**Kick-off: double-end grinder for compression springs**

Spring makers need a machine that dry-grinds both ends of compression springs at once, flat and square, between two face-grinding disc wheels. One operator loads it by hand. We plan 40 machines a year.

**Work**
- The first tooling is for springs of 7 mm wire, 50 mm outside diameter and 80 mm length, at 15 a minute or more.
- With other tooling the machine must take lengths from 30 to 250 mm.
- Grinding pushes the wheels apart with up to 2.5 kN and drags on each with up to 350 N.

**Wheels**
- Customers stock nut-inserted wheels 660 x 90 mm with a 200 mm bore, for 40 m/s at most. Their M10 nuts sit six on a 320 mm circle and twelve on 560 mm.
- At least 50 mm of each wheel's thickness must be usable, and the wheels must be trued in the machine.
- Two people with a stacker change a wheel on site without disconnecting any wiring.

**Site**
- Floor space with doors shut is 2.4 m wide and 2.2 m deep. Height is 3.0 m at most, mass 4.5 t at most.
- Springs are loaded at a working level 0.85 to 1.1 m above the floor.
- Supply is 380 V, 50 Hz, three phases, fused at 63 A.
- The customer's extractor draws 3000 m³/h through a 200 mm pipe.
- The room reaches 30 °C and is full of abrasive dust.

**People**
- Nobody may reach a turning wheel. The wheels must stop within 15 s.
- An operator may lean on the controls with 200 N.

We are a general machine-tool works with turning, grinding, welding, sheet metal, milling, heat treatment, painting and electrical assembly. Foundries, forges, extruders, gear cutters, moulders, spring makers and circuit-board houses supply us.

**Design reasoning**

**What the springs and wheels fix**

The wheels are given, so their speed comes first. At 40 m/s a 660 mm wheel may turn at 1157 rpm. A four-pole motor at 1460 rpm through pulleys of 160 and 224 mm gives 1043 rpm, or 36 m/s at the rim. The drag of 350 N at the face's mean radius of 215 mm is 75 N m, which is 8.2 kW at that speed. I take 11 kW for each wheel, about 100 N m.

Output sets the batch. At 15 springs a minute, 28 springs leave 112 s for filling, grinding and emptying. I plan for 90 s, plus 20 s to stop and start the wheels.

**Two heads in one column**

The wheel axis can lie flat or stand upright. Two heads of the kind I need, end to end with their feeds, measure about 2.4 m, which is the whole width of the floor space. Springs in an upright carrier would also have to be held one by one. On an upright axis they stand in open tubes by their own weight and fall out through a gate, so I choose that.

Motors in line with the spindles would save the belts. But the lower spindle housing ends 303 mm above the floor, and the motor with its shaft is 610 mm long. Each motor therefore sits beside its spindle, on a slotted plate that tensions a three-rib belt.

Each head is a grey-iron slide on two hardened C45 ways of 70 x 40 mm. One casting serves both heads, so 80 a year share a pattern. PTFE liners are scraped until the spindles are in line. At the nose a pair of 80 mm angular contact bearings takes the thrust. The sealed tail bearing floats 0.5 mm each way, so heat does not load it.

A 10 N m servo on a ball screw of 5 mm lead gives 2π x 10 / 0.005 x 0.9 = 11.3 kN. The thrust relieves the upper screw but adds to the lower head's weight, an estimated 6 kN at most, which makes 8.5 kN. The screw has to stand 318 mm to the side of the spindle. The 8.5 kN then tip the lower slide with 2.7 kN m, which the side liner and gib take at about 2.4 N/mm² peak over 418 x 39.5 mm. That is the price of keeping the spindle's tail free for its pulley.

With 80 mm springs the upper wheel's face stands at 1070 mm. It travels 120 mm down and 230 mm up. A 30 mm spring on a wheel worn by 50 mm needs 100 mm down, and a 250 mm spring needs 170 mm up. The lower head rises 60 mm for wear and truing.

A cast column would need a 2.6 m pattern for 40 pieces a year. I weld it from S235 plate with 20 mm walls, relieve it, and mill the seats of all four ways in one set-up. Its back is open enough for each head to slide in complete.

**Carrying springs past the wheels**

The carrier is a 704 mm plate with 28 tubes on a 624 mm circle, its axis 425 mm from the wheels' axis. Springs pass 425 − 312 = 113 mm from the wheel's centre, so a 50 mm spring overhangs the 100 mm bore radius by 12 mm. The inner edge of the wheel then wears with the rest and leaves no ridge. A second plate, filled while the first one grinds, would save idle time, but one plate just meets the rate on my cycle.

The springs slide on a guide of 450 HB wear steel, level with the lower wheel at 990 mm. The tubes are hardened 42CrMo4. A hand-pulled gate with 160 mm of travel drops the finished springs down a chute.

**Getting a wheel out**

A wheel with its 30 mm backing plate weighs about 145 kg. In work it reaches 155 mm out of the column's front and 505 mm into it, so taking it out sideways would cut through the front corner of a side wall. It goes forward through a 690 mm window instead. The table stands in the way, so table, carrier and guard swing out together by 60 degrees on a 50 mm pin. A lock screw and a rest hold the other side in work.

A double-ended diamond on a 500 mm arm swings between the wheels and trues both. Its axis stands at the right rear, outside the wheels.

**A guard that follows the head**

The opening above the work changes with spring length. A 12 mm shield therefore rides with the upper head on two 45 mm rods, partly balanced by two weights of about 53 kg each. A block that floats 1.5 mm in the shield's window lifts it, so the rods do not fight the ways. As the wheel wears, the head comes lower, and the shoes that lead the springs in must rise on the shield by as much. A small motor with a self-locking screw of 5 mm pitch does this over 60 mm.

A sheet canopy on the shield runs inside a collar on the guard's roof, 4 mm clear all round. Bellows would close the same gap, but hot grit would lie in their folds.

Five spring-shut locks hold the loading doors, gate, wheel door and table until both spindle inverters report standstill. Wheel and backing plate have about 8.3 kg m², so stopping from 109 rad/s in 10 s takes some 90 N m, within the motor's rating.

Dust leaves through a hood behind the chamber and a flat riser of 396 x 108 mm inside. At 3000 m³/h the air moves there at 19 m/s, and at 27 m/s in the 200 mm outlet. The riser fits between column and cabinet, which keeps the depth down.

**Making and building it**

At 40 a year, laser-cut plate and folded sheet need no tools of their own. Covers and sheet guards are 2 to 6 mm steel, with polycarbonate panes in the loading doors. Shafts are turned and ground. Slides, spindle and feed housings and pulleys are sand-cast. Motors, gearboxes, ball screws, bearings, locks, support-arm joints and electrics are bought.

The column is welded, machined and painted first. Ways go in, then each complete head from behind, then the dresser. The wheels enter from the front, and the counterweights from behind. The table is built on the bench and pinned in its lugs. Shield, rods, chains, canopy and guard follow, then ducts, cabinet, control arm and wiring. The remaining covers and the cabinet's door come last.

**Check against the brief**

- 15 springs a minute: to be tested. The doors stay locked until the wheels stand, so a batch takes about 110 s, or 15.3 a minute. That leaves no reserve: if trials take longer, the second plate is needed.
- Lengths of 30 to 250 mm: the travels suffice, but the target is missed at the short end as tooled. The plate's top lies 38 mm above the lower wheel, so springs under about 42 mm need a lower, stepped plate. How thin its rim can be and still hold the tubes has to be worked out, and the model doesn't have this plate yet.
- Wheel limit of 40 m/s: met, 36 m/s at 50 Hz and 37 m/s unloaded. I set 50 Hz as the inverters' highest frequency, because 56 Hz would already pass the limit.
- 50 mm of wheel use: met, 60 mm on the upper head and 55 mm on the lower, which has to rise 5 mm more to reach the diamond. The backing plate's holes match the nuts' two circles; the buyer still has to give the angle between them.
- Truing in the machine: to be tested.
- 2.5 kN thrust: the feeds suffice, 8.5 kN and about 1 kN of friction at side liner and gib (2 x 9.7 kN x 0.05) of 11.3 kN; how far column and ways give is to be tested. 350 N drag: met at the mean radius, 75 of 100 N m. At the very rim it would be 116 N m, above the continuous rating; if the motors' current shows that, the infeed must be slower.
- Loading level: met as tooled. The springs stand at 990 mm and go in over tube rims at 1062 mm. Missed for the longest: like tubes for 250 mm springs would have rims at 1232 mm, so shorter ones have to be worked out.
- Floor space: met, about 2.1 x 1.92 m with the control arm in its working place. Swung fully forward, the arm takes up to 2.16 m of depth, provided that a stop in the wall joint, which isn't drawn yet, holds it at 55 degrees to the column's front. At 70 degrees it would take 808 x (sin 70° − sin 55°) = 97 mm more, and miss the limit with 2.26 m. The price is that the controls come less far round to the loading doors. Swung straight out to the side, the arm takes up to 2.36 m of width. Height: met, 2672 mm over the lifting eyes.
- Mass: estimated at 3500 kg, to be weighed.
- 63 A: met at rated load, 22 + 22 + 12 = 56 A.
- Extraction: the 200 mm connection is met; dust capture is to be tested.
- 30 °C room: 900 W in 440 m³/h warms the cabinet's air by 6 K, to 36 °C. To be tested. Against the dust there are filter mats, wipers and shaft seals; trials must show how long they last, and so set the service interval.
- Stop within 15 s: to be tested. The braking resistor takes both wheels' 99 kJ every 110 s, or 0.9 kW; its rating has to be checked.
- No reach to a turning wheel: to be tested with finger probes, above all at the 4 mm canopy gap.
- Wheel change: no wiring is undone, but the upper wheel must be lowered past the guide shoes with 3 mm to spare. To be tested with a stacker.
- 200 N on the controls: with the load on the outer handle, the 70 x 3 mm arm tube sees about 20 N/mm². The bought joints are to be tested.

I accept two weak spots: the wheels stand still while the operator fills the plate, and the offset screw loads the ways. Flatness and squareness of the ground ends stay open. The brief gives no tolerance, so I have to ask the buyer for one and measure the first springs against it.

design.py (build123d, millimetres) builds the pieces and their assembly, and ends with product, the parts list, where each made piece names the folder of its shop programs. Part 1 of 9:

FILE: design.py
"""CNC spring double-end-face grinder: two 660 mm disc wheels on one upright axis, and one loading plate.

The origin lies on the floor, midway between the column's front edges. Plates of a weldment are drawn from
their module's datum, round pieces about their own axis. Column, table and shield are welded first and machined
afterwards: way seats, feed seats, rod seats and bores are cut in the finished weldment.
"""

import math
import re
from functools import cache
from itertools import groupby, pairwise
from typing import NamedTuple

from build123d import *


X, Y, Z, ORIGIN = Vector(1, 0, 0), Vector(0, 1, 0), Vector(0, 0, 1), Vector(0, 0, 0)
HERE, FLIP, SIDES, CUT = Location(), Rot(0, 180, 0), (-1, 1), Mode.SUBTRACT

# Fits on the diameter, machining stock on castings, and their draft
F7, K5, M6, N7, P9, PRESS, SLIP = 0.04, 0.01, 0.03, 0.02, 0.03, 0.05, 0.02
STOCK, DRAFT, END_STOCK, END_DRAFT = 4, 1 / 40, 5.9, 1 / 55

# Base and column
BASE_X, BASE_FRONT, PAD_T, BASE_Z = 555, -180, 15, 35
PAD_W, CORNER_PAD, MIDDLE_PAD = 150, 195, (115, 455)
FRONT_GUSSET, SIDE_GUSSET, REAR_GUSSET = (176, 245), (110, 100), (110, 110)
ANCHOR_D, ANCHOR_X, ANCHOR_YS = 24, 505, (-128, 680)
COL_X, COL_Y, COL_Z, WALL, TOP_T = 440, 740, 2600, 20, 25
IN_X, IN_Y, TOP_Z = COL_X - WALL, COL_Y - WALL, COL_Z - TOP_T
FRONT_Y = 30
FRONT_IN = FRONT_Y + WALL
EYE_X, EYE_YS = 385, (46, 680)
FLOOR_Z, ROOF_Z, DECK_T, WINDOW_X = 830, 1538, 12, 345  # wheel chamber
SLOT_X, REAR_X, REAR_OPENINGS = 104, 385, ((80, 1085), (1165, 2535))  # the heads' way in
CABLE_TUBE_AT, CABLE_TUBE_D, CABLE_TUBE_WALL, CABLE_TUBE_Z = (-250, 670), 60, 3, (FLOOR_Z - DECK_T - 10, ROOF_Z + DECK_T + 10)
GASKET_T, GASKET_SET = 2, 1.6  # as cut and as squeezed
DECK_SEAL, DECK_BACK = (20, 6), COL_Y - 4  # a sponge strip seals floor and roof against the rear covers
SHEET = 2

# Wheels and work
WHEEL_D, WHEEL_T, WHEEL_BORE, WHEEL_Y, WEAR = 660, 90, 200, 175, 60
BACKING_T, PILOT_D, PILOT_H, NOSE_T = 30, 100, 12, 25
WORK_Z, SPRING_L, SPRING_D, SPRING_WIRE = 990, 80, 50, 7
THRUST, FEED_FORCE = 2500, 11300  # N in grinding, and what servo and ball screw give
WHEEL_ROOM, GUIDE_ROOM = WHEEL_D / 2 + 8, WHEEL_D / 2 + 3

# Grinding heads, from the spindle's axis at the slide's end, z away from the wheel
RIB_X, WAY_X, WAY_Y, WAY_PLAY, LINER_T, WAY_WIPER_T = (150, 190), (150, 220), (45, 85), 0.04, 2, 5
SLIDE_X, SLIDE_Y, SLIDE_L, BARREL_D, QUILL_D, GIB_T, KEEP_T = 255, 125, 420, 230, 180, 8, 20
SLIDE_PARTING, SADDLE_Y, GIB_FACE_X, JACK_Y = 100, 90, -251, 122
QUILL_END, QUILL_CORE, QUILL_PLAY, CAP_T, SPIGOT, CLAMP_GAP = SLIDE_L + 25, 116, 0.04, 16, 8, 0.2
MOTOR_Y, MOTOR_Z, MOTOR_PLATE_T, HORN_X, BELT_TAKE_UP = 350, 528, 20, (182, 212), (-30, 25)
PULLEY_Z, PULLEY_W, GROOVES = 570, 70, (20, 35, 50)
MOTOR_PULLEY, SPINDLE_PULLEY, MOTOR_SHAFT, MOTOR_SHAFT_L, PULLEY_SEAT = 160, 224, 42, 110, 60
FEED_X, FEED_Y, FEED_D, FEED_LEAD, LUG_Z, NUT_D = 318, 200, 40, 5, (30, 110), 63
SHELF_T, SHELF_PLATE, FEED_SQUARE, FEED_HOUSING_L, FEED_SEAT, BUFFER_H = 25, 30, 130, 155, 12, 10
NOSE_BEARING, TAIL_BEARING, FEED_BEARING = (80, 140, 26), (70, 125, 24), (30, 62, 15)
NOSE_SEAL, TAIL_SEAL, QUILL_WIPER = (95, 120, 12), (85, 110, 12), (180, 195, 10)
TAIL_SEAT, TAIL_FLOAT, SHANK_D, THROAT = QUILL_END - SPIGOT - TAIL_BEARING[2], 0.5, 77, (40, 52)
THROAT_D = SHANK_D + 0.6


class Thread(NamedTuple):
    d: float
    span: tuple
    pitch: float


class Head(NamedTuple):
    name: str
    frame: Location
    reach: float  # from the wheel's face to the slide
    advance: float
    retreat: float
    shelf: float

    @property
    def nose(self):
        return WHEEL_T + BACKING_T - self.reach

    @property
    def quill(self):
        return self.nose + NOSE_T + 2 + CAP_T

    @property
    def seat(self):
        return self.quill + SPIGOT

    @property
    def shoulder(self):
        return self.seat + 2 * NOSE_BEARING[2]

    @property
    def thread(self):
        return Thread(NOSE_BEARING[0], (self.shoulder + 3, self.shoulder + 21), 2)

    @property
    def way(self):
        return -self.advance - 5, SLIDE_L + self.retreat + 25

    @property
    def feed(self):
        return self.frame * Pos(FEED_X, FEED_Y, self.shelf + SHELF_T)


UPPER_REACH, LOWER_REACH = 610, 242
UPPER = Head("upper", Pos(0, WHEEL_Y, WORK_Z + SPRING_L + UPPER_REACH), UPPER_REACH, 120, 230, 400)
LOWER = Head("lower", Pos(0, WHEEL_Y, WORK_Z - LOWER_REACH) * FLIP, LOWER_REACH, WEAR, 10, 200)
HEADS = (UPPER, LOWER)

# Dresser
DRESSER = Pos(320, 620, FLOOR_Z)
DRESSER_H, DRESSER_D, DRESSER_ARM, DRESSER_SWING = 160, 120, 500, 60
DRESSER_ARM_Z, DRESSER_HUB, DIAMOND_D, DRESSER_BEARING, DRESSER_SEAL = (175, 225), 50, 12, (60, 95, 23), (70, 100, 10)
DRESSER_FLANGE, DECIMAL_GEAR = 170, 42  # with a 10:1 stage before the gearhead, 180 rpm feed the diamond 0.3 mm a turn of the wheel

# Shield, its rods and its counterweights
SHIELD_X, SHIELD_Y, SHIELD_Z = 587, (-25, -13), (1214, 1805)
SHOE_Z = (WORK_Z + SPRING_L + 2, WORK_Z + SPRING_L + 22)
HOOD_Z, HOOD_T, LEDGE_T = 1196, 4, 10
CARRIER_X, CARRIER_Y, CARRIER_TOP, CARRIER_GIB_Z = 200, (SHIELD_Y[0] - 12, SHIELD_Y[0]), 1480, (1304, 1504)
ROD_X, ROD_Y, ROD_D, ROD_BLOCK_H, ROD_BLOCK_ZS = 525, 93, 45, 44, (1062, 2050)
BUSH_TUBE_D, BUSH_D, BUSH_L, BUSH_Z = 76, 55, 70, (1340, 1680)
FOLDS, CUFF, ROD_SEAT = 22, 12, 1  # the bellows' cuffs and the rod blocks' milled seats
BLADE_T, BLADE_BACK, DRIVE_BLOCK, SHIELD_FLOAT = 10, -3, (96, 32), 1.5
CHAIN_X, CHAIN_Y, ROLLER_R, ROLLER_Z, REAR_ROLLER_Y = 372, -92, 45, 2495, 560
CHAIN_COVER, CHAIN_COVER_Z, CHAIN_COVER_R = 60, (1660, 2556), 40
SLEEVE, SLEEVE_WALL, SLEEVE_Z, SLEEVE_PAD_ZS = 80, 3, (1300, 1809), (1340, 1450)
SLEEVE_PAD_X, SLEEVE_PAD_H, CARRIER_WING_X = (-128, 34), 30, 433
YOKE_Z, CHAIN_PITCH, CHAIN_PIN, CHAIN_EYE_Z, TONGUE = (1306, 1326), 12.7, (5.09, 10.6), 16, 6  # leaf chain LH0823
WEIGHT, WEIGHT_Z, WEIGHT_ROD_Y, WEIGHT_ROD_D, STAY_Z, STAY_T = (75, 210, 450), 1820, 80, 16, 2420, 4
WEIGHT_Y = REAR_ROLLER_Y + ROLLER_R

# Guide trim drive
TRIM_Y, TRIM_X, TRIM_FRONT, TRIM_D, TRIM_LEAD = -65, 72, -148, 28, 5
RAM_GUIDE_Z, TRIM_HOUSING_Z, TRIM_TOP_Z, WORM_BOX_Z = 1583, 1652, 1812, 1868
WORM_BOX_H, WORM_OFFSET, WORM_FLANGE_X, WORM_RATIO, STOOL_H = 82, 40, 80, 30, 50
TRIM_BEARING, RAM_WIPER = (20, 47, 15.25), (45, 55, 7)
ARM_Z, RAM_D, RAM_Z, TRIM_NUT_FLANGE = (1258, 1298), 45, (1330, TRIM_HOUSING_Z), (58, 20)
LAMP_Z, CONDUIT_Z, CLIP_XS = 1738, 1786, (266, 499)

# Table and loading plate
TABLE_X, TABLE_FRONT, TABLE_BACK, TABLE_Z, FRONT_X = 455, -612, -5, 970, 250
CORNER_Y = TABLE_FRONT + TABLE_X - FRONT_X
APRON_T, APRON_R, APRON_Z, TABLE_T = 10, 12, 822, 20
UNDER_Z = TABLE_Z - TABLE_T
PIVOT_X, PIVOT_Y, PIVOT_D, BOSS_R, EAR_Z, LUG_H, THRUST_T = -505, 75, 50, 60, (525, 865), 140, 3
EAR_X, BOSS_Y = PIVOT_X - BOSS_R, 20
TABLE_SWING, HEEL_FLANKS, HEEL_Z = 60, (-10, 75), (EAR_Z[1] - 60, EAR_Z[1])
EAR_Y = CORNER_Y - EAR_X - TABLE_X
CROSS_Y, CROSS_Z, TROUGH_Z, TROUGH_T = (-135, -120), 635, 838, 6
TROUGH_BACK, TROUGH_X = FRONT_Y - 3, 380  # the trough shuts against the column's front
PLATE_Y, PLATE_D, PLATE_Z, TRACK_D, TUBES, TUBE_D = -250, 704, (1008, 1028), 624, 28, 60
PLATE_BEARING, PLATE_SHAFT_D, HUB_Z, HUB_TOP, HUB_ROOM_D = (60, 95, 23), 50, 992, 1040, 90
HOUSING_D, HOUSING_Z, ADAPTER_Z, GEAR_FLANGE_D, GEAR_FLANGE_T = 140, 600, 565, 300, 16
GEARBOX_Z, GEARBOX_FRONT = (300, 490), -172
FACET_Y = (TABLE_FRONT - PLATE_Y - FRONT_X) / math.sqrt(2)  # the slanted faces, from the plate's axis
CHUTE_X, CHUTE_BACK, CHUTE_KNEE, CHUTE_T = (-137, 55), -165, 665, 6
GATE_X, GATE_W, GATE_Y, GATE_TRAVEL, DROP_Y = -41, 170, -200, 160, (-405, -215)
REST_X, REST_Z, LOCK_Y = (376, 418), (440, 550), -88

# Guard
GUARD_Z, GUARD_BACK, DOOR_GAP = 1498, -55, 1.5
GUARD_TOP, HEM_Y = GUARD_Z + SHEET, SHIELD_Y[0] - 2
LAMP_HEAD = (28, 108)
# A canopy on the shield runs like a piston in a collar of the guard's roof: smooth walls pass each other, too close for a fingertip
CANOPY, CANOPY_GAP, CANOPY_Z = ((COL_X, SHIELD_Y[0]), (416, -136), (345, -280), (150, -388)), 4, SLEEVE_PAD_ZS[1] + SLEEVE_PAD_H / 2
SKIRT_Z, COLLAR_Z = GUARD_TOP - UPPER.retreat - 15, CANOPY_Z - UPPER.advance - 10
HINGE_ZS, HINGE_L, LEAF_T, HINGE_AXIS = (1112, 1388), 100, 3, (7.5, -3)
PANE_X, PANE_ZS, PANE_OPENING, PANE_T, PANE_SCREW = 124, (1124, 1350), 150, 5, 87
LATCH_Z, LATCH_PIVOT, LOOP_PIVOT = 1315, (22, -14), (50, -12)  # shut, the loop pulls 2 mm past centre
POST_X, POST_Y, POST_HOLE = 396, -252, 13
GUARD_LID_L, GUARD_LID_LIP = 220, 38
GUARD_LID_X = 370  # its inner edge
HOSE_Z, HOSE_D, STUB_D, STUB_YS, STUB_FLANGE_T = 1028, 88, 76, (-292, 490), 4
WHEEL_DOOR_Y, WHEEL_DOOR_Z, WHEEL_DOOR_T, BARREL_ZS, BARREL_REACH = (145, 475), (1100, 1710), 12, (1394, 1622), 11
LUBRICATOR = Pos(-COL_X, 625, 1075)

# Extraction, cabinet
REAR_COVER_T = 6
DUCT_Y = COL_Y + REAR_COVER_T
DUST_HOOD_X, DUST_HOOD_Y, DUST_HOOD_Z = 430, 930, (775, 1085)
RISER_X, RISER_Y, PLENUM_Y, PLENUM_Z = 200, 858, 1020, (2280, 2525)
OUTLET_X, OUTLET_Y, OUTLET_Z, OUTLET_D = -383, 900, 2402, 200
CAB_Y, CAB_Z, CAB_RIM, CAB_DOOR_T = (870, 1130), (1152, 1912), 40, 15
STRAP_Y, STRAP_H, STRAP_T, STRAP_ZS = (685, 950), 85, 20, (1294, 1778)
PANEL_Y, CAB_LIP, BOARD = CAB_Y[0] + SHEET + 15, 30, (160, 90, 1.6)

# Pendant and foot switch
ARM_AT, ARM_ANGLE, ARM_L, ARM_TUBE, FITTING = (530, 93, 2290), -40, 808, 70, 84
ARM_JOINT_Z, DROP = -78, 602
PENDANT_W, PENDANT_H, PENDANT_D, PENDANT_RIM = 516, 400, 130, 42
SCREEN_AT, SCREEN, METER_AT = (47, 4), (296, 220), (-147, 76)
BUTTONS = {"Reset button": (-148, -5), "Start button": (-177, -48), "Stop button": (-118, -48), "Mode selector": (-177, -108), "Emergency stop": (-122, -108)}
FOOT_SWITCH = Pos(585, -402, 0) * Rot(0, 0, -7)

# Frames of the modules
PLATE = Pos(0, PLATE_Y, 0)
FACET = PLATE * Rot(0, 0, -45)
PIVOT = Pos(PIVOT_X, PIVOT_Y, 0)
TRIM = Pos(0, TRIM_Y, 0)
WORM_BOX = Pos(0, TRIM_Y, WORM_BOX_Z)
WORM_INPUT = Pos(WORM_FLANGE_X, -WORM_OFFSET, WORM_BOX_H / 2) * Rot(0, -90, 0)
ARM = Pos(*ARM_AT) * Rot(0, 0, ARM_ANGLE)
PENDANT = ARM * Pos(ARM_L, 0, -DROP - PENDANT_H / 2) * Rot(90, 0, 0)
PENDANT_FACE = PENDANT * Pos(0, 0, PENDANT_D / 2 - SHEET)

# Standard parts: coarse pitch, clearance hole, cap head and its key, hexagon and nut height
PITCH = {3: 0.5, 4: 0.7, 5: 0.8, 6: 1, 8: 1.25, 10: 1.5, 12: 1.75, 16: 2}
CLEAR = {3: 3.4, 4: 4.5, 5: 5.5, 6: 6.6, 8: 9, 10: 11, 12: 13.5, 16: 17.5}
CAP = {3: (5.5, 2.5), 4: (7, 3), 5: (8.5, 4), 6: (10, 5), 8: (13, 6), 10: (16, 8), 12: (18, 10), 16: (24, 14)}
BUTTON = {4: (7.6, 2.5), 5: (9.5, 3), 6: (10.5, 4), 8: (14, 5), 10: (17.5, 6), 12: (21, 8)}
HEXAGON = {4: (7, 3.2), 5: (8, 4.7), 6: (10, 5.2), 8: (13, 6.8), 10: (16, 8.4), 12: (18, 10.8), 16: (24, 14.8)}
CLINCH_HOLE, FLANGE_NUT = 5.4, (8, 17.9, 1.2, 8)  # M4 clinch nut; DIN 6923: thread, flange, its rim, height
OIL_PORT, SENSOR, PROXIMITY_TAIL = Thread(8, (-10, 0), 1), Thread(12, (-12, 0), 1), 34
# KMFE locknuts by thread: outside, width, pitch
LOCKNUTS = {20: (32, 9.5, 1), 30: (45, 10.5, 1.5), 60: (80, 14, 2), 80: (105, 18, 2)}
# DIN 6885 keys by shaft: width, height, depth in the shaft
KEYS = {15: (5, 5, 3), 18: (6, 6, 3.5), 42: (12, 8, 5), 50: (14, 9, 5.5), 60: (18, 11, 7)}
KEY_SEATS = {d: (width - P9, *rest) for d, (width, *rest) in KEYS.items()}  # tight, for drives that jog and reverse


# ---------------------------------------------------------------- features, used inside BuildPart

def both(half, middle=0):
    return middle - half, middle + half


def middle(span):
    return (span[0] + span[1]) / 2


def along(at, way):
    return Plane(origin=at, z_dir=way).location


def circle_of(d, count, z=0, start=0):
    turns = [math.radians(start + 360 * k / count) for k in range(count)]
    return [(d / 2 * math.cos(t), d / 2 * math.sin(t), z) for t in turns]


def grid(xs, ys, zs):
    return [(x, y, z) for x in xs for y in ys for z in zs]


def outline(*corners):
    """A polygon; a third number rounds that corner."""
    with BuildSketch() as sketch:
        Polygon(*[c[:2] for c in corners], align=None)
        for c in corners:
            if len(c) > 2:
                fillet(sketch.vertices().sort_by_distance((c[0], c[1], 0))[0], c[2])
    return sketch.sketch


def symmetric(*corners):
    """An outline from its right half."""
    return outline(*corners, *[(-c[0], *c[1:]) for c in reversed(corners) if c[0]])


def oblong(u, v, r=0):
    with BuildSketch() as sketch:
        with Locations((middle(u), middle(v))):
            Rectangle(abs(u[1] - u[0]), abs(v[1] - v[0]))
        if r:
            fillet(sketch.vertices(), r)
    return sketch.sketch


def slot(a, b, width):
    with BuildSketch() as sketch:
        SlotCenterPoint(((a[0] + b[0]) / 2, (a[1] + b[1]) / 2), b, width)
    return sketch.sketch


def hexagon(flats):
    with BuildSketch() as sketch:
        RegularPolygon(flats / 2, 6, major_radius=False)
    return sketch.sketch


def folded(points, t, r=None):
    """The section of a bent sheet: the metal lies left of the line through the points, r is the inside radius."""
    r, line = r or t, [Vector(p) for p in points]
    ways = [(b - a).normalized() for a, b in zip(line, line[1:])]
    near, far = [], []
    for p, before, after in zip(line, [ways[0], *ways], [*ways, ways[-1]]):
        q, turn = p + Z.cross(before + after) * (t / (1 + before.dot(after))), before.cross(after).Z
        radii = ((), ()) if abs(turn) < 1e-9 else ((r + t,), (r,)) if turn > 0 else ((r,), (r + t,))
        near.append((p.X, p.Y, *radii[0]))
        far.append((q.X, q.Y, *radii[1]))
    return outline(*near, *reversed(far))


def prism(sketch, axis, span, mode=Mode.ADD, frame=HERE):
    """Extrudes a sketch in (y, z), (x, z) or (x, y) along the third axis, over the span."""
    plane, way = {"x": (Plane.YZ, X), "y": (Plane.XZ, Y), "z": (Plane.XY, Z)}[axis]
    start = frame * Pos(way * min(span)) * plane.location
    extrude(sketch.moved(start), amount=max(span) - min(span), dir=(frame * Pos(way)).position - frame.position, mode=mode)


def block(x, y, z, mode=Mode.ADD, frame=HERE):
    with Locations(frame * Pos(middle(x), middle(y), middle(z))):
        Box(*(max(span) - min(span) for span in (x, y, z)), mode=mode)


def rounds(d, points, way, length, mode=Mode.ADD, frame=HERE):
    with Locations(*[frame * along(p, way) * Pos(0, 0, length / 2) for p in points]):
        Cylinder(d / 2, length, mode=mode)


def drill(d, points, way, depth, frame=HERE):
    rounds(d, points, way, depth, CUT, frame)


def turned(*profile, mode=Mode.ADD, frame=HERE):
    """Revolves corners (radius, z) about the frame's z."""
    revolve(outline(*profile).moved(frame * Plane.XZ.location), frame.z_axis, mode=mode)


def stepped(start, *steps, mode=Mode.ADD, frame=HERE, lead=0):
    """A shaft or bore along z from start, in steps of (diameter, end); a third number chamfers that shoulder, and lead both ends."""
    out, first, (last, end) = 1 if mode == CUT else -1, steps[0][0], steps[-1]
    wall = [(first / 2 + out * lead, start), (first / 2, start + lead)]
    for (d, z, *edge), (following, *_) in zip(steps, steps[1:]):
        r, then, c = d / 2, following / 2, sum(edge)
        wall += [(r, z - c), (r + out * c, z), (then, z)] if (then - r) * out > 0 else [(r, z), (then + out * c, z), (then, z + c)]
    wall += [(last / 2, end - lead), (last / 2 + out * lead, end)]
    turned((0, start), *dict.fromkeys(wall), (0, end), mode=mode, frame=frame)


def bored(start, *steps, frame=HERE, lead=0):
    stepped(start, *steps, mode=CUT, frame=frame, lead=lead)


def key(d, span, mode=Mode.ADD):
    """A round-ended key on the +x side of a shaft, or its seat."""
    width, height, depth = (KEY_SEATS if mode == CUT else KEYS)[d]
    prism(slot((0, span[0] + width / 2), (0, span[1] - width / 2), width), "x", (d / 2 - depth, d / 2 - depth + height), mode)


def keyway(d, span):
    width, height, depth = KEYS[d]
    block((0, d / 2 - depth + height + 0.3), both(width / 2), span, CUT)


def crossed(plan, side):
    """The body that has this outline in (x, y), and that one in (y, z)."""
    with BuildPart() as part:
        prism(plan, "z", both(COL_Z))
        prism(side, "x", both(COL_Z), Mode.INTERSECT)
    return part.part


def oil_port(depth, *frames):
    """A tapped port, and its passage down to that depth."""
    for frame in frames:
        drill(OIL_PORT.d, [ORIGIN], -Z, -OIL_PORT.span[0], frame)
        drill(4, [ORIGIN], -Z, depth, frame)


def wheel_room(radius, span):
    drill(2 * radius, [(0, WHEEL_Y, span[0])], Z, span[1] - span[0])


class Screws(NamedTuple):
    """A pattern of screws: where their heads bear, the way they point, and the thickness that they clamp."""
    standard: str
    d: int
    length: float
    grip: float
    way: Vector
    at: list

    def places(self, *frames):
        return [frame * along(p, -self.way) for frame in frames or [HERE] for p in self.at]

    def nuts(self, *frames):
        return [p * Pos(0, 0, -self.grip) * FLIP for p in self.places(*frames)]

    def threads(self, *frames):
        ends = [[tuple((p * Pos(0, 0, -z)).position) for z in (self.grip, self.length + 2)] for p in self.places(*frames)]
        return [{"male": False, "d": self.d, "pitch": PITCH[self.d], "from": a, "to": b} for a, b in ends]


def clearance(screws, *frames, sink=0):
    """Clearance holes for a pattern, with the heads sunk by sink."""
    with Locations(*screws.places(*frames)):
        Cylinder(CLEAR[screws.d] / 2, screws.grip, align=(Align.CENTER, Align.CENTER, Align.MAX), mode=CUT)
        if screws.standard == "ISO10642":
            with Locations((0, 0, sink)):
                Cone(screws.d / 2, 1.12 * screws.d + sink, 0.62 * screws.d + sink, align=(Align.CENTER, Align.CENTER, Align.MAX), mode=CUT)
        elif sink:
            Cylinder(CAP[screws.d][0] / 2 + 1, sink, align=(Align.CENTER, Align.CENTER, Align.MIN), mode=CUT)


def tapped(screws, *frames, depth=None):
    depth = depth or screws.length - screws.grip + 3 * PITCH[screws.d]
    with Locations(*[p * Pos(0, 0, -screws.grip - depth / 2) for p in screws.places(*frames)]):
        Cylinder(screws.d / 2, depth, mode=CUT)


def on_wall(at, out):
    """A frame on an upright face: y up, z outward."""
    return Plane(origin=at, x_dir=Z.cross(out), z_dir=out).location


def lying(at, out, way):
    """A frame on any face: x along way, z outward."""
    return Plane(origin=at, x_dir=way, z_dir=out).location


class Cover(NamedTuple):
    """A flat access cover with screws round its rim."""
    w: float
    h: float
    columns: int
    rows: int
    t: float = 3
    lap: float = 30
    inset: float = 12
    row_inset: float = 0  # how much further in the top and bottom rows stand

    @property
    def face(self):
        return GASKET_SET + self.t

    @property
    def mouth(self):
        return oblong(both(self.w / 2 - self.lap), both(self.h / 2 - self.lap), 25)

    @property
    def screws(self):
        xs, ys = ([(k / (n - 1) - 0.5) * (size - 2 * self.inset) for k in range(n)] for size, n in ((self.w, self.columns), (self.h - 2 * self.row_inset, self.rows)))
        return Screws("ISO7380", 6, 12, self.face, -Z, [p for p in grid(xs, ys, [self.face]) if p[0] in (xs[0], xs[-1]) or p[1] in (ys[0], ys[-1])])


def opening(cover, *frames):
    for frame in frames:
        prism(cover.mouth, "z", (-WALL, 0), CUT, frame)
    tapped(cover.screws, *frames)


# ---------------------------------------------------------------- standard parts

@cache
def make_screw(standard, d, length):
    with BuildPart() as part:
        shank = (0, -length), (d / 2 - 0.5, -length), (d / 2, 0.5 - length)
        if standard == "ISO4762":
            r = CAP[d][0] / 2
            turned(*shank, (d / 2, 0), (r, 0), (r, 0.9 * d), (r - 0.1 * d, d), (0, d))
            prism(hexagon(CAP[d][1]), "z", (0.45 * d, d), CUT)
        elif standard == "ISO7380":
            r, h = BUTTON[d][0] / 2, 0.55 * d
            turned(*shank, (d / 2, 0), (r, 0), (r, 0.4 * h, 0.4 * h), (0.5 * r, h), (0, h))
            prism(hexagon(BUTTON[d][1]), "z", (0.4 * h, h), CUT)
        elif standard == "ISO10642":
            turned(*shank, (d / 2, -0.62 * d), (1.12 * d, 0), (0, 0))
            prism(hexagon(BUTTON[d][1]), "z", (-0.44 * d, 0), CUT)
        elif standard == "DIN6921":
            turned(*shank, (d / 2, 0), (1.1 * d, 0), (1.1 * d, 0.15 * d), (d / 2, 0.35 * d), (0, 0.35 * d))
            prism(hexagon(HEXAGON[d][0]), "z", (0, 0.9 * d))
        elif standard == "ISO4026":
            turned(*shank, (d / 2, 0), (0, 0))
            prism(hexagon(d / 2), "z", (-0.6 * d, 0), CUT)
        else:
            turned(*shank, (d / 2, 0), (0, 0))
            prism(hexagon(HEXAGON[d][0]), "z", (0, 0.63 * d))
    return part.part


@cache
def make_nut(d):
    flats, height = HEXAGON[d]
    with BuildPart() as part:
        prism(hexagon(flats), "z", (0, height))
        bored(0, (d, height))
    return part.part


def make_flange_nut():
    d, flange, rim, height = FLANGE_NUT
    with BuildPart() as part:
        turned((0, 0), (flange / 2, 0), (flange / 2, rim), (d / 2, 2.5 * rim), (0, 2.5 * rim))
        prism(hexagon(HEXAGON[d][0]), "z", (0, height))
        bored(0, (d, height))
    return part.part


def make_ring(bore, outside, length, lead=0):
    """Spacers, bushes, washers and lengths of round tube."""
    with BuildPart() as part:
        with BuildSketch():
            Circle(outside / 2)
            Circle(bore / 2, mode=CUT)
        extrude(amount=length)
        if lead:
            chamfer(part.edges().filter_by(GeomType.CIRCLE), lead)
    return part.part


def make_bearing_ring(bearing, inner):
    bore, outside, width = bearing
    race = bore + 0.32 * (outside - bore)
    return make_ring(bore, race, width) if inner else make_ring(race + 0.06, outside, width)


def make_locknut(d):
    """Locked by a screw in its outer face, which a key reaches down a bore."""
    outside, width, _ = LOCKNUTS[d]
    with BuildPart() as part:
        stepped(0, (outside, width), lead=1)
        bored(0, (d, width))
        with PolarLocations(outside / 2, 4):
            Box(5, 6, 2 * width, mode=CUT)
        prism(hexagon(2.5), "z", (width - 3, width), CUT, Rot(0, 0, 45) * Pos((d + outside) / 4, 0, 0))
    return part.part


def make_lip_seal(seal):
    """A shaft seal or rod wiper in its steel case, the lip toward +z."""
    r, case, h = seal[0] / 2, (seal[1] + PRESS) / 2, seal[2]
    with BuildPart() as part:
        turned((r + 0.8, 0), (case - 0.5, 0), (case, 0.5), (case, h), (case - 1.5, h), (case - 1.5, 2), (r + 2.4, 2), (r + 2, h - 0.5), (r + 0.6, h - 0.5), (r - 0.7, h - 2))
    return part.part


ELBOW_MOUTH = along((14, 0, 10), X)


def make_oil_elbow():
    with BuildPart() as part:
        stepped(-7, (OIL_PORT.d, 0))
        prism(oblong(both(5), both(5), 1), "z", (0, 16))
        prism(hexagon(8), "z", (-9, 0), frame=ELBOW_MOUTH)
        bored(-7, (2.5, 12))
        drill(4, [ORIGIN], -Z, 14, ELBOW_MOUTH)
    return part.part


def make_proximity_switch(reach):
    """Screwed in up to its hexagon, which sets the gap."""
    with BuildPart() as part:
        stepped(-reach, (SENSOR.d, 28), (8, PROXIMITY_TAIL), lead=0.5)
        prism(hexagon(17), "z", (0, 8))
    return part.part


@cache
def make_gland(d, cable, bores=(0,)):
    with BuildPart() as part:
        turned((0, -10), (d / 2, -10), (d / 2, 8), (d / 2 + 3, 8), (d / 2 + 3, 22), (bores[-1] + cable / 2 + 2, 28), (0, 28))
        prism(hexagon(d + 5), "z", (0, 5))
        drill(cable + 0.2, grid(bores, [0], [-10]), Z, 38)
    return part.part


def make_gland_nut(d):
    with BuildPart() as part:
        prism(hexagon(d + 6), "z", (0, 6))
        bored(0, (d, 6))
    return part.part


def make_clinch_nut():
    with BuildPart() as part:  # M4
        stepped(-0.9, (CLINCH_HOLE, 0), (7.9, 2))
        bored(-0.9, (4, 2))
    return part.part


def make_key(d, span):
    with BuildPart() as part:
        key(d, span)
    return part.part


def square_tube(size, wall, span):
    prism(oblong(both(size / 2), both(size / 2), 2 * wall), "z", span)
    prism(oblong(both(size / 2 - wall), both(size / 2 - wall), wall), "z", span, CUT)


# ---------------------------------------------------------------- base and column

FRONT_COVER, FRONT_HATCH, SIDE_COVER = Cover(666, 366, 4, 3), Cover(260, 246, 2, 2), Cover(440, 416, 3, 3)
LOW_HATCH, SMALL_HATCH = Cover(446, 350, 2, 2, row_inset=44), Cover(182, 242, 2, 2)
LOW_HATCH_AT, SMALL_HATCH_AT = on_wall((-COL_X, 470, 225), -X), on_wall((-COL_X, 602, 527), -X)
FRONT_COVER_AT = on_wall((0, FRONT_Y, 2269), -Y)
FRONT_HATCHES = [on_wall((side * 268, FRONT_Y, z), -Y) for side, z in ((-1, 213), (1, 213), (-1, 527))]
SIDE_COVERS = [on_wall((side * COL_X, 445, 2280), X * side) for side in SIDES]
SIDE_HATCH, SIDE_HATCH_AT = Cover(464, 596, 3, 3), on_wall((COL_X, 468, 346), X)
CHAMBER_COVER, CHAMBER_COVER_AT = Cover(150, 526, 2, 2), on_wall((-COL_X, 578, 1448), -X)
CLEAN_OUT, CLEAN_OUT_AT = Cover(180, 236, 2, 2, lap=20), on_wall((DUST_HOOD_X, (DUCT_Y + DUST_HOOD_Y) / 2, 965), X)
# A filter fan blows through each motor's compartment, and out through banks of slots at (x, z)
COLUMN_FANS = [on_wall((0, DUCT_Y, 600), Y) * Rot(0, 0, 90), on_wall((326, DUCT_Y, 2240), Y)]
AIR_SLOTS = [[(x, 270) for x in (-180, -60, 60, 180)], [(-308, z) for z in (1800, 2000, 2200, 2400)]]
COLUMN_FAN, COLUMN_FAN_LEAD, COLUMN_FAN_SCREWS = 180, along((0, -98, 40), -Y), Screws("ISO7380", 5, 12, 7, -Z, grid(both(76), both(76), [7]))
NAMEPLATE_SCREWS = Screws("ISO7380", 4, 8, 1, -Z, grid(both(138), both(80), [FRONT_COVER.face + 1]))
# All lines enter by three gland plates, which stay on the column when the covers come off
REAR_COVER_X, REAR_COVER_ZS, MOTOR_COVER_Z, SEAM = COL_X - 4, ((748, 1120), (1130, 2565)), (45, 747), 0.5
LOWER_GLAND_PLATE, UPPER_GLAND_PLATE = ((262, REAR_COVER_X), (MOTOR_COVER_Z[0], 712)), ((234, REAR_COVER_X), (1300, REAR_COVER_ZS[1][1]))
GLAND_PLATES = {"Left": ((-REAR_COVER_X, -LOWER_GLAND_PLATE[0][0]), LOWER_GLAND_PLATE[1]), "Right": LOWER_GLAND_PLATE, "Upper": UPPER_GLAND_PLATE}
HOIST_EYE, HOIST_EYE_D, COVER_HANDLE = (-50, COL_Z + 30), 30, on_wall((0, DUCT_Y, 440), Y)
REAR_SCREW_X = REAR_X + 18
REAR_SCREWS = Screws("ISO7380", 8, 20, REAR_COVER_T, -Y, [point for xs, zs in (
    (both(REAR_SCREW_X), (90, 670, 730, 760, 1103, 1148, 2547)), (both(200), [62]), ([200], [2547]), ([-REAR_SCREW_X], (1615, 2080)), ([REAR_SCREW_X], (1380, 1960))) for point in grid(xs, [DUCT_Y], zs)])
# The upper spindle is hoisted out of its slide through the column's top
TOP_HATCH, TOP_HATCH_T, TOP_MOUTH = 300, 3, 244
TOP_HATCH_SCREWS = Screws("ISO7380", 6, 12, TOP_HATCH_T, -Z, grid(both(TOP_HATCH / 2 - 12), both(TOP_HATCH / 2 - 12, WHEEL_Y), [COL_Z + TOP_HATCH_T]))
FILLER_T = 4
FILLER_SCREWS = Screws("ISO7380", 6, 12, FILLER_T, -Z, grid(both(SLOT_X + 14), (345, 690), [FILLER_T]))
FILLERS = [Pos(0, 0, ROOF_Z + DECK_T), Pos(0, 0, FLOOR_Z - DECK_T) * FLIP]
DECK_SEALS = [filler * Pos(0, y, (FILLER_T - DECK_T) / 2) for filler, y in zip(FILLERS, (DECK_BACK, COL_Y - DECK_SEAL[1]))]  # on the roof's edge, and on the lower cover
WIPER_RINGS = [Pos(0, WHEEL_Y, ROOF_Z) * FLIP, Pos(0, WHEEL_Y, FLOOR_Z)]
WIPER_RING_SCREWS, QUILL_WIPER_Z = Screws("ISO7380", 6, 16, 5, -Z, grid(both(SLOT_X + 10), both(28), [5])), -9
EYES = grid(both(EYE_X), EYE_YS, [COL_Z])
EARTH_SCREW = Screws("ISO4017", 10, 16, 0, Y, [(48, -WALL / 2, 36)])

WAY_SCREWS = {h.name: Screws("ISO4762", 12, 45, 26, -Y, grid([0], [WAY_Y[0] + 26], [(k - (n - 1) / 2) * 145 for k in range(n)])) for h, n in ((UPPER, 6), (LOWER, 4))}
WAYS = {h.name: [h.frame * Pos(0, 0, middle(h.way)) * turn * Pos(middle(RIB_X), 0, 0) for turn in (FLIP, HERE)] for h in HEADS}
WAY_DOWEL = (10, 40)
BUFFERS = {h.name: [h.frame * Pos(x, 105, -h.advance - BUFFER_H) for x in both(238)] for h in HEADS}
FEED_SCREWS = Screws("ISO4017", 10, 45, SHELF_T, Z, grid(both(50), both(50), [-SHELF_T]))
SHELF_SEAT = (both(70, FEED_X), both(70, FEED_Y), (SHELF_T, SHELF_PLATE))
DRESSER_SCREWS = Screws("ISO4762", 10, 25, 14, -Z, grid(both(32), both(66), [14]))
GEARHEAD_SCREWS = Screws("ISO4762", 6, 85, 78, Z, circle_of(104, 4, -78, 45))
DECIMAL_SCREWS = GEARHEAD_SCREWS._replace(length=130, grip=GEARHEAD_SCREWS.grip + DECIMAL_GEAR, at=[(x, y, z - DECIMAL_GEAR) for x, y, z in GEARHEAD_SCREWS.at])
GEARMOTOR_LEAD = along((-67, 0, -130), -Z)
DRESSER_MOTOR = DRESSER * Pos(0, 0, -DECK_T) * Rot(0, 0, 90)
DRESSER_GLAND = DRESSER * Pos(50, -185, 0)
STAYS = [Pos(x, WEIGHT_Y, STAY_Z) for x in both(CHAIN_X)]
STAY_SCREWS = [Screws("ISO7380", 8, 16, STAY_T, Y, grid([x], [IN_Y - WEIGHT_Y - STAY_T], (30, 60))) for x in both(30)]

ROD_BLOCKS = [Pos(side * ROD_X, ROD_Y, z) * (HERE if side > 0 else FLIP) for z in ROD_BLOCK_ZS for side in SIDES]
ROD_BLOCK_SCREWS = Screws("ISO4762", 12, 40, WALL - ROD_SEAT, X, grid([IN_X - ROD_X], (-22, 20), [0]))
ROD_SEATS = {side: [(both(ROD_SEAT, side * COL_X), (0, ROD_Y + 45), both(ROD_BLOCK_H / 2 + 3, z)) for z in ROD_BLOCK_ZS] for side in SIDES}
LUGS = [PIVOT * Pos(0, 0, EAR_Z[0] - THRUST_T - LUG_H), PIVOT * Pos(0, 0, EAR_Z[1] + 1)]
LUG_W, LUG_SEAT, LUG_SEAT_R = 116, 3, 11  # both lugs' seats and their rear shoulders are milled in one set-up of the welded column
LUG_SEATS = [(both(LUG_SEAT, -COL_X), (-WALL, PIVOT_Y + LUG_W / 2), both(LUG_H / 2 + 12, lug.position.Z + LUG_H / 2)) for lug in LUGS]
LUG_SCREWS = Screws("ISO4762", 16, 45, WALL - LUG_SEAT, -X, grid([-IN_X - PIVOT_X], (-8, 38), both(40, LUG_H / 2)))
REST_SCREWS = Screws("ISO4762", 12, 45, WALL, -Y, grid([middle(REST_X)], [FRONT_IN], both(35, middle(REST_Z))))
BRACKETS = [Pos(x, CHAIN_Y + ROLLER_R, ROLLER_Z) for x in both(CHAIN_X)]
BRACKET_SCREWS = Screws("ISO4762", 8, 35, WALL, -Y, grid(both(22), [FRONT_IN - CHAIN_Y - ROLLER_R], (-10, 55)))
STUB_SCREWS = Screws("ISO4762", 6, 16, STUB_FLANGE_T, -Z, grid(both(50), both(45), [STUB_FLANGE_T]))
GUARD_STUB, COLUMN_STUB = on_wall((-TABLE_X, STUB_YS[0], HOSE_Z), -X), on_wall((-COL_X, STUB_YS[1], HOSE_Z), -X)
STRAPS = [Pos(side * COL_X, 0, z) * (HERE if side > 0 else FLIP) for side in SIDES for z in STRAP_ZS]
STRAP_SCREWS = Screws("ISO4762", 10, 25, 10, -X, grid([10], [STRAP_Y[0] + 20], both(24)))
CABINET_SCREWS = Screws("ISO4762", 10, 25, 10 + SHEET, -X, [*grid([10], [STRAP_Y[1] - 17], both(26)), (10, STRAP_Y[1] - 42, 0)])
LUBRICATOR_SCREWS = Screws("ISO4762", 6, 16, 5, X, grid([-5], both(30), [34]))
# A guard lock's bolt stands in a lug of its door until both wheels are at rest
GUARD_LOCK, BOLT_D, BOLT_STROKE, DOOR_LUG_W, DOOR_LUG_Z = (80, 30, 34), 10, 10, 30, (36, 41)
GUARD_LOCK_SCREWS = Screws("ISO4762", 4, 30, 24, -Z, grid(both(32), [0], [24]))
LOCK_SIDE_SCREWS = GUARD_LOCK_SCREWS._replace(way=Y, at=grid(both(18), [GUARD_LOCK[1] / 2 - GUARD_LOCK_SCREWS.grip], [12]))
WHEEL_DOOR_LOCK = Pos(GUARD_LOCK[1] / 2 + 2 - IN_X, 200, ROOF_Z + DECK_T) * Rot(0, 0, -90)
CABLE_GLAND, CONDUIT_GLAND, TWIN_GLAND, SWITCH_GLAND = (20, 14), (32, 25), (20, 5.9, both(3.5)), (12, 5.9)  # thread, cable and bores
MAINS_D, CORD_D = 22.5, 10
MOTOR_GLAND, PEDAL_GLAND = on_wall((-COL_X, 181, 179), -X), on_wall((COL_X, 200, 330), X)
MAINS_GLAND, EXTRACTOR_GLAND = along((-330, 1075, CAB_Z[0]), -Z), on_wall((-400, CAB_Y[0], 1350), -Y)
GUARD_GLAND, TABLE_GLAND = on_wall((-300, FRONT_Y, 740), -Y), on_wall((REST_X[0] - 31, FRONT_Y, REST_Z[1] + 12), -Y)
BASE_LEAD, SIDE_LEAD = along((0, 6, 0), -Z), along((-28, GUARD_LOCK[1] / 2, 12), Y)  # a guard lock's cable entries
LINK_LEAD = Pos(-18, 0, 0) * BASE_LEAD  # on to the next lock in series
LEAD_HOLE, OIL_HOLE = 8, (-COL_X, 690, 790)
SENSOR_BOX, SENSOR_BOX_SCREWS = on_wall((IN_X, 125, 450), -X), GUARD_LOCK_SCREWS._replace(at=grid([0], both(66), [GUARD_LOCK_SCREWS.grip]))
# Where each line leaves the cabinet's floor or roof, and where it enters a gland plate
CROSSINGS = {name: (along((x, y, CAB_Z[z > CAB_Z[1]]), Z if z > CAB_Z[1] else -Z), on_wall((entry, DUCT_Y, z), Y)) for name, x, y, entry, z in (
    ("Lower servo", -405, 975, -350, 290), ("Plate motor", -245, 1070, -290, 130), ("Upper spindle", -305, 950, -295, 672), ("Lower spindle", -182, 950, 295, 672),
    ("Dresser", 45, 955, 292, 130), ("Sensor", 105, 955, 340, 130), ("Upper servo", -105, 1070, 262, 2450), ("Pendant", 350, 925, 310, 2505))}
SHIELD_GLAND = along((405, 975, CAB_Z[0]), -Z)
CORD_GLANDS = {"Lower fan": along((-10, 955, CAB_Z[0]), -Z), "Upper fan": along((115, 915, CAB_Z[1]), Z), "Resistor": along((78, 915, CAB_Z[1]), Z)}
WALL_CLIPS = [lying((COL_X, 670, 1120), X, Y), lying((COL_X, 330, 1000), X, Z)]


def gland_size(line):
    return CABLE_GLAND if line == "Plate motor" else CONDUIT_GLAND


def make_base_plate():
    with BuildPart() as part:
        prism(oblong(both(BASE_X), (BASE_FRONT, COL_Y)), "z", (PAD_T, BASE_Z))
        drill(ANCHOR_D, grid(both(ANCHOR_X), ANCHOR_YS, [0]), Z, BASE_Z)
    return part.part


def make_corner_pad():
    """From the base's corner; its hole is wide enough for the front and the rear anchor."""
    with BuildPart() as part:
        prism(oblong((-PAD_W, 0), (0, CORNER_PAD)), "z", both(PAD_T / 2))
        drill(ANCHOR_D + 10, [(ANCHOR_X - BASE_X, 56, -PAD_T / 2)], Z, PAD_T)
    return part.part


def make_middle_pad():
    with BuildPart() as part:
        prism(oblong(both(PAD_W / 2), MIDDLE_PAD), "z", (0, PAD_T))
    return part.part


def make_gusset(length, height, earth=False):
    with BuildPart() as part:
        prism(outline((0, 0), (length, 0), (length, 5), (4, height), (0, height)), "y", both(WALL / 2))
        if earth:
            tapped(EARTH_SCREW, depth=WALL)
    return part.part


def make_side_plate(side):
    k = side > 0
    with BuildPart() as part:
        prism(oblong((0, COL_Y), (BASE_Z, TOP_Z)), "x", (side * IN_X, side * COL_X))
        opening(SIDE_COVER, SIDE_COVERS[k])
        for seat in ROD_SEATS[side]:
            block(*seat, CUT)
        clearance(ROD_BLOCK_SCREWS, *ROD_BLOCKS[k::2])
        tapped(STRAP_SCREWS, *STRAPS[2 * k:2 * k + 2], depth=WALL)
        drill(CABLE_GLAND[0], [ORIGIN], -Z, WALL, PEDAL_GLAND if k else MOTOR_GLAND)
        if side < 0:
            prism(oblong((WHEEL_DOOR_Y[0] + 25, WHEEL_DOOR_Y[1] - 25), (WHEEL_DOOR_Z[0] + 30, ROOF_Z - 25), 25), "x", (-COL_X, -IN_X), CUT)
            opening(CHAMBER_COVER, CHAMBER_COVER_AT)
            opening(LOW_HATCH, LOW_HATCH_AT)
            opening(SMALL_HATCH, SMALL_HATCH_AT)
            drill(STUB_D, [ORIGIN], -Z, WALL, COLUMN_STUB)
            tapped(STUB_SCREWS, COLUMN_STUB)
            for depth, *seat in LUG_SEATS:
                prism(oblong(*seat, LUG_SEAT_R), "x", depth, CUT)
            clearance(LUG_SCREWS, *LUGS)
            tapped(LUBRICATOR_SCREWS, LUBRICATOR)
            prism(oblong(both(DOOR_LUG_W / 2 + 12), both(8, middle(DOOR_LUG_Z)), 3), "y", (-2 * WALL, 0), CUT, WHEEL_DOOR_LOCK)
            drill(LEAD_HOLE, [OIL_HOLE], X, WALL)
        else:
            opening(SIDE_HATCH, SIDE_HATCH_AT)
            tapped(CLIP_SCREW, *WALL_CLIPS)
            tapped(SENSOR_BOX_SCREWS, SENSOR_BOX, depth=WALL)
            tapped(WALL_JOINT_SCREWS, Pos(*ARM_AT), depth=WALL)
            drill(44, [ARM_PASSAGE], -X, WALL, Pos(*ARM_AT))  # the pendant's cables
    return part.part


def make_front_plate():
    with BuildPart() as part:
        prism(oblong(both(IN_X), (BASE_Z, TOP_Z)), "y", (FRONT_Y, FRONT_IN))
        prism(oblong(both(WINDOW_X), (FLOOR_Z, ROOF_Z), 20), "y", (FRONT_Y, FRONT_IN), CUT)
        opening(FRONT_COVER, FRONT_COVER_AT)
        opening(FRONT_HATCH, *FRONT_HATCHES)
        for frame in BRACKETS:
            prism(slot((0, ROLLER_R - 6), (0, ROLLER_R), WALL), "y", (0, 120), CUT, frame)  # the chain's way
        clearance(BRACKET_SCREWS, *BRACKETS)
        clearance(REST_SCREWS)
        drill(TWIN_GLAND[0], [ORIGIN], -Z, WALL, GUARD_GLAND)
        drill(SWITCH_GLAND[0], [ORIGIN], -Z, WALL, TABLE_GLAND)
    return part.part


def make_rear_plate():
    with BuildPart() as part:
        prism(oblong(both(IN_X), (BASE_Z, TOP_Z)), "y", (IN_Y, COL_Y))
        for span in REAR_OPENINGS:
            prism(oblong(both(REAR_X), span, 20), "y", (IN_Y, COL_Y), CUT)
        tapped(REAR_SCREWS, depth=WALL)
        for screws, stay in zip(STAY_SCREWS, STAYS):
            tapped(screws, stay, depth=WALL)
    return part.part


def make_top_plate():
    with BuildPart() as part:
        prism(oblong(both(COL_X), (0, COL_Y)), "z", (TOP_Z, COL_Z))
        drill(16, EYES, -Z, TOP_T)
        prism(oblong(both(TOP_MOUTH / 2), both(TOP_MOUTH / 2, WHEEL_Y), 25), "z", (TOP_Z, COL_Z), CUT)
        tapped(TOP_HATCH_SCREWS)
    return part.part


def make_top_hatch():
    with BuildPart() as part:
        prism(oblong(both(TOP_HATCH / 2), both(TOP_HATCH / 2, WHEEL_Y), 4), "z", (COL_Z, COL_Z + TOP_HATCH_T))
        clearance(TOP_HATCH_SCREWS)
    return part.part


def make_chamber_deck(head):
    """Floor or roof of the wheel chamber, slotted to the rear for the spindle housing."""
    k = HEADS.index(head)
    span = (ROOF_Z, ROOF_Z + DECK_T) if head is UPPER else (FLOOR_Z - DECK_T, FLOOR_Z)
    with BuildPart() as part:
        prism(oblong(both(IN_X), (FRONT_IN, IN_Y)), "z", span)
        block(both(REAR_X - 0.5), (IN_Y, DECK_BACK), span)
        prism(slot((0, WHEEL_Y), (0, COL_Y), 2 * SLOT_X), "z", span, CUT)
        drill(CABLE_TUBE_D + 0.2, [(*CABLE_TUBE_AT, span[0])], Z, DECK_T)
        tapped(FILLER_SCREWS, FILLERS[k], depth=DECK_T)
        tapped(WIPER_RING_SCREWS, WIPER_RINGS[k], depth=DECK_T)
        for frame in BUFFERS[head.name]:
            drill(8, [ORIGIN], -Z, DECK_T, frame)
        if head is UPPER:
            block((-COL_X, -IN_X), both(CHAMBER_COVER.w / 2 - CHAMBER_COVER.lap - 0.5, CHAMBER_COVER_AT.position.Y), span)  # shuts the gap behind the cover
            drill(CLEAR[12], grid(both(CHAIN_X), both(WEIGHT_ROD_Y, WEIGHT_Y), [span[0]]), Z, DECK_T)
            tapped(GUARD_LOCK_SCREWS, WHEEL_DOOR_LOCK, depth=DECK_T)
        else:
            drill(44, [ORIGIN], -Z, DECK_T, DRESSER)
            drill(TWIN_GLAND[0], [ORIGIN], -Z, DECK_T, DRESSER_GLAND)
            tapped(DISTRIBUTOR_SCREWS, FLOOR_DISTRIBUTOR, depth=DECK_T)
            tapped(DRESSER_SCREWS, DRESSER, depth=DECK_T)
            tapped(GEARHEAD_SCREWS, DRESSER_MOTOR, depth=DECK_T)
    return part.part


def make_cable_tube():
    return make_ring(CABLE_TUBE_D - 2 * CABLE_TUBE_WALL, CABLE_TUBE_D, CABLE_TUBE_Z[1] - CABLE_TUBE_Z[0])

def make_wiper_ring():
    """Holds the wiper that keeps grit from a head's ways; it centres itself on the spindle housing."""
    top = WIPER_RING_SCREWS.grip
    with BuildPart() as part:
        stepped(-DECK_T, (2 * SLOT_X - 1, 0), (250, top), lead=0.5)
        bored(-DECK_T, (QUILL_D + 2, QUILL_WIPER_Z), (QUILL_WIPER[1], top), lead=1)
        clearance(WIPER_RING_SCREWS)
    return part.part


def make_slot_filler():
    with BuildPart() as part:
        prism(oblong(both(SLOT_X + 26), (WHEEL_Y, DECK_BACK), 4), "z", (0, FILLER_T))
        wheel_room(QUILL_D / 2 + 2, (0, FILLER_T))
        clearance(FILLER_SCREWS)
    return part.part


def make_deck_seal():
    with BuildPart() as part:
        prism(oblong((0, DECK_SEAL[1]), both(DECK_SEAL[0] / 2)), "x", both(REAR_X))
    return part.part


def make_way_rib(head):
    span = (ROOF_Z + DECK_T, TOP_Z) if head is UPPER else (BASE_Z, FLOOR_Z - DECK_T)
    with BuildPart() as part:
        prism(oblong((FRONT_IN, WHEEL_Y + WAY_Y[0]), span), "x", both((RIB_X[1] - RIB_X[0]) / 2))
        tapped(WAY_SCREWS[head.name], head.frame * Pos(0, 0, middle(head.way)))
        drill(WAY_DOWEL[0] - N7, way_ends(head, 0, WAY_Y[0]), -Y, WAY_DOWEL[1] / 2 + 2, head.frame * Pos(0, 0, middle(head.way)))
    return part.part


def make_feed_shelf():
    """Carries the feed housing on a milled seat; the slot lets the ball screw in from the rear."""
    back = SHELF_SEAT[1][1]
    with BuildPart() as part:
        prism(oblong((SLIDE_X + 2, IN_X), (FRONT_IN - WHEEL_Y, back)), "z", (0, SHELF_PLATE))
        prism(slot((FEED_X, FEED_Y), (FEED_X, back), FEED_D + 6), "z", (0, SHELF_PLATE), CUT)
        block(*SHELF_SEAT, CUT)
        clearance(FEED_SCREWS, Pos(FEED_X, FEED_Y, SHELF_T))
    return part.part


def make_cover(cover):
    with BuildPart() as part:
        prism(oblong(both(cover.w / 2), both(cover.h / 2), 4), "z", (GASKET_SET, cover.face))
        clearance(cover.screws)
        if cover is FRONT_COVER:
            tapped(NAMEPLATE_SCREWS)
    return part.part


def make_gasket(cover):
    with BuildPart() as part:
        prism(oblong(both(cover.w / 2 - 1), both(cover.h / 2 - 1), 3), "z", (0, GASKET_T))
        prism(cover.mouth, "z", (0, GASKET_T), CUT)
        clearance(cover.screws)
    return part.part


def make_nameplate():
    with BuildPart() as part:
        prism(oblong(both(145), both(87), 2), "z", (FRONT_COVER.face, FRONT_COVER.face + 1))
        clearance(NAMEPLATE_SCREWS)
    return part.part


def fan_mouth(frame):
    drill(COLUMN_FAN - 10, [ORIGIN], -Z, REAR_COVER_T, frame)
    tapped(COLUMN_FAN_SCREWS, frame)


def air_slots(banks):
    with BuildSketch() as slots:
        with Locations(*banks), GridLocations(0, 16, 1, 12):
            SlotOverall(100, 8)
    prism(slots.sketch, "y", (COL_Y, DUCT_Y), CUT)


def rear_sheet(span, *gland_plates):
    """A cover across the column's back, notched for these gland plates."""
    prism(oblong(both(REAR_COVER_X), span, 6), "y", (COL_Y, DUCT_Y))
    for name in gland_plates:
        prism(oblong(*[(low - SEAM, high + SEAM) for low, high in GLAND_PLATES[name]]), "y", (COL_Y, DUCT_Y), CUT)
    clearance(REAR_SCREWS)


def make_rear_cover(upper):
    """The lower one carries the dust hood. The upper one is hoisted out from behind the cabinet with its riser."""
    with BuildPart() as part:
        if upper:
            rear_sheet(REAR_COVER_ZS[upper], "Upper")
            prism(slot((HOIST_EYE[0], REAR_COVER_ZS[upper][1] - WALL), HOIST_EYE, 2 * HOIST_EYE_D), "y", (COL_Y, DUCT_Y))
            drill(HOIST_EYE_D, [(HOIST_EYE[0], COL_Y, HOIST_EYE[1])], Y, REAR_COVER_T)
            tapped(RISER_SCREWS)
            air_slots(AIR_SLOTS[upper])
        else:
            rear_sheet(REAR_COVER_ZS[upper])
            prism(oblong(both(320), (FLOOR_Z + 5, DUST_HOOD_Z[1] - 20), 20), "y", (COL_Y, DUCT_Y), CUT)
    return part.part


def make_motor_cover():
    with BuildPart() as part:
        rear_sheet(MOTOR_COVER_Z, "Left", "Right")
        fan_mouth(COLUMN_FANS[0])
        air_slots(AIR_SLOTS[0])
    return part.part


def make_gland_plate(name):
    with BuildPart() as part:
        prism(oblong(*GLAND_PLATES[name], 3), "y", (COL_Y, DUCT_Y))
        clearance(REAR_SCREWS)
        for line, (_, entry) in CROSSINGS.items():
            drill(gland_size(line)[0], [ORIGIN], -Z, REAR_COVER_T, entry)
        if name == "Upper":
            fan_mouth(COLUMN_FANS[1])
    return part.part


def make_cover_handle():
    with BuildPart() as part:
        with BuildLine() as bow:
            FilletPolyline((-100, 0, 0), (-100, 0, 50), (100, 0, 50), (100, 0, 0), radius=20)
        with BuildSketch():
            with Locations((-100, 0)):
                Circle(6)
        sweep(path=bow.line)
    return part.part


def make_column_fan():
    r = COLUMN_FAN / 2
    with BuildPart() as part:
        prism(oblong(both(r), both(r), 8), "z", (0, COLUMN_FAN_SCREWS.grip))
        stepped(0, (COLUMN_FAN - 4, 65), (COLUMN_FAN, 85))
        with Locations((0, 0, 85)), GridLocations(0, 13, 1, 9):  # louvres before the filter mat
            Box(120, 9, 8, mode=CUT)
        rounds(18, [ORIGIN], -Z, 14, frame=COLUMN_FAN_LEAD)
        drill(12, [ORIGIN], -Z, 10, COLUMN_FAN_LEAD)  # M12 power socket
        rounds(8, [ORIGIN], -Z, 10, frame=COLUMN_FAN_LEAD)
        clearance(COLUMN_FAN_SCREWS)
    return part.part


def make_recess_filler():
    """Shuts the column's recess beside the table's top; its edge is slanted for the table's swing."""
    with BuildPart() as part:
        prism(outline((IN_X, 0), (IN_X, FRONT_Y), (TROUGH_X + 3, FRONT_Y), (TROUGH_X + 20, 0)), "z", both(TABLE_T / 2))
    return part.part


def make_lifting_eye():
    with BuildPart() as part:  # M16
        stepped(-24, (16, 0), (35, 9), (22, 17))
        with Locations(Pos(0, 0, 40.5) * Rot(90, 0, 0)):
            Torus(25.5, 6)
    return part.part


# ---------------------------------------------------------------- grinding heads

KEEP_SINK = 10
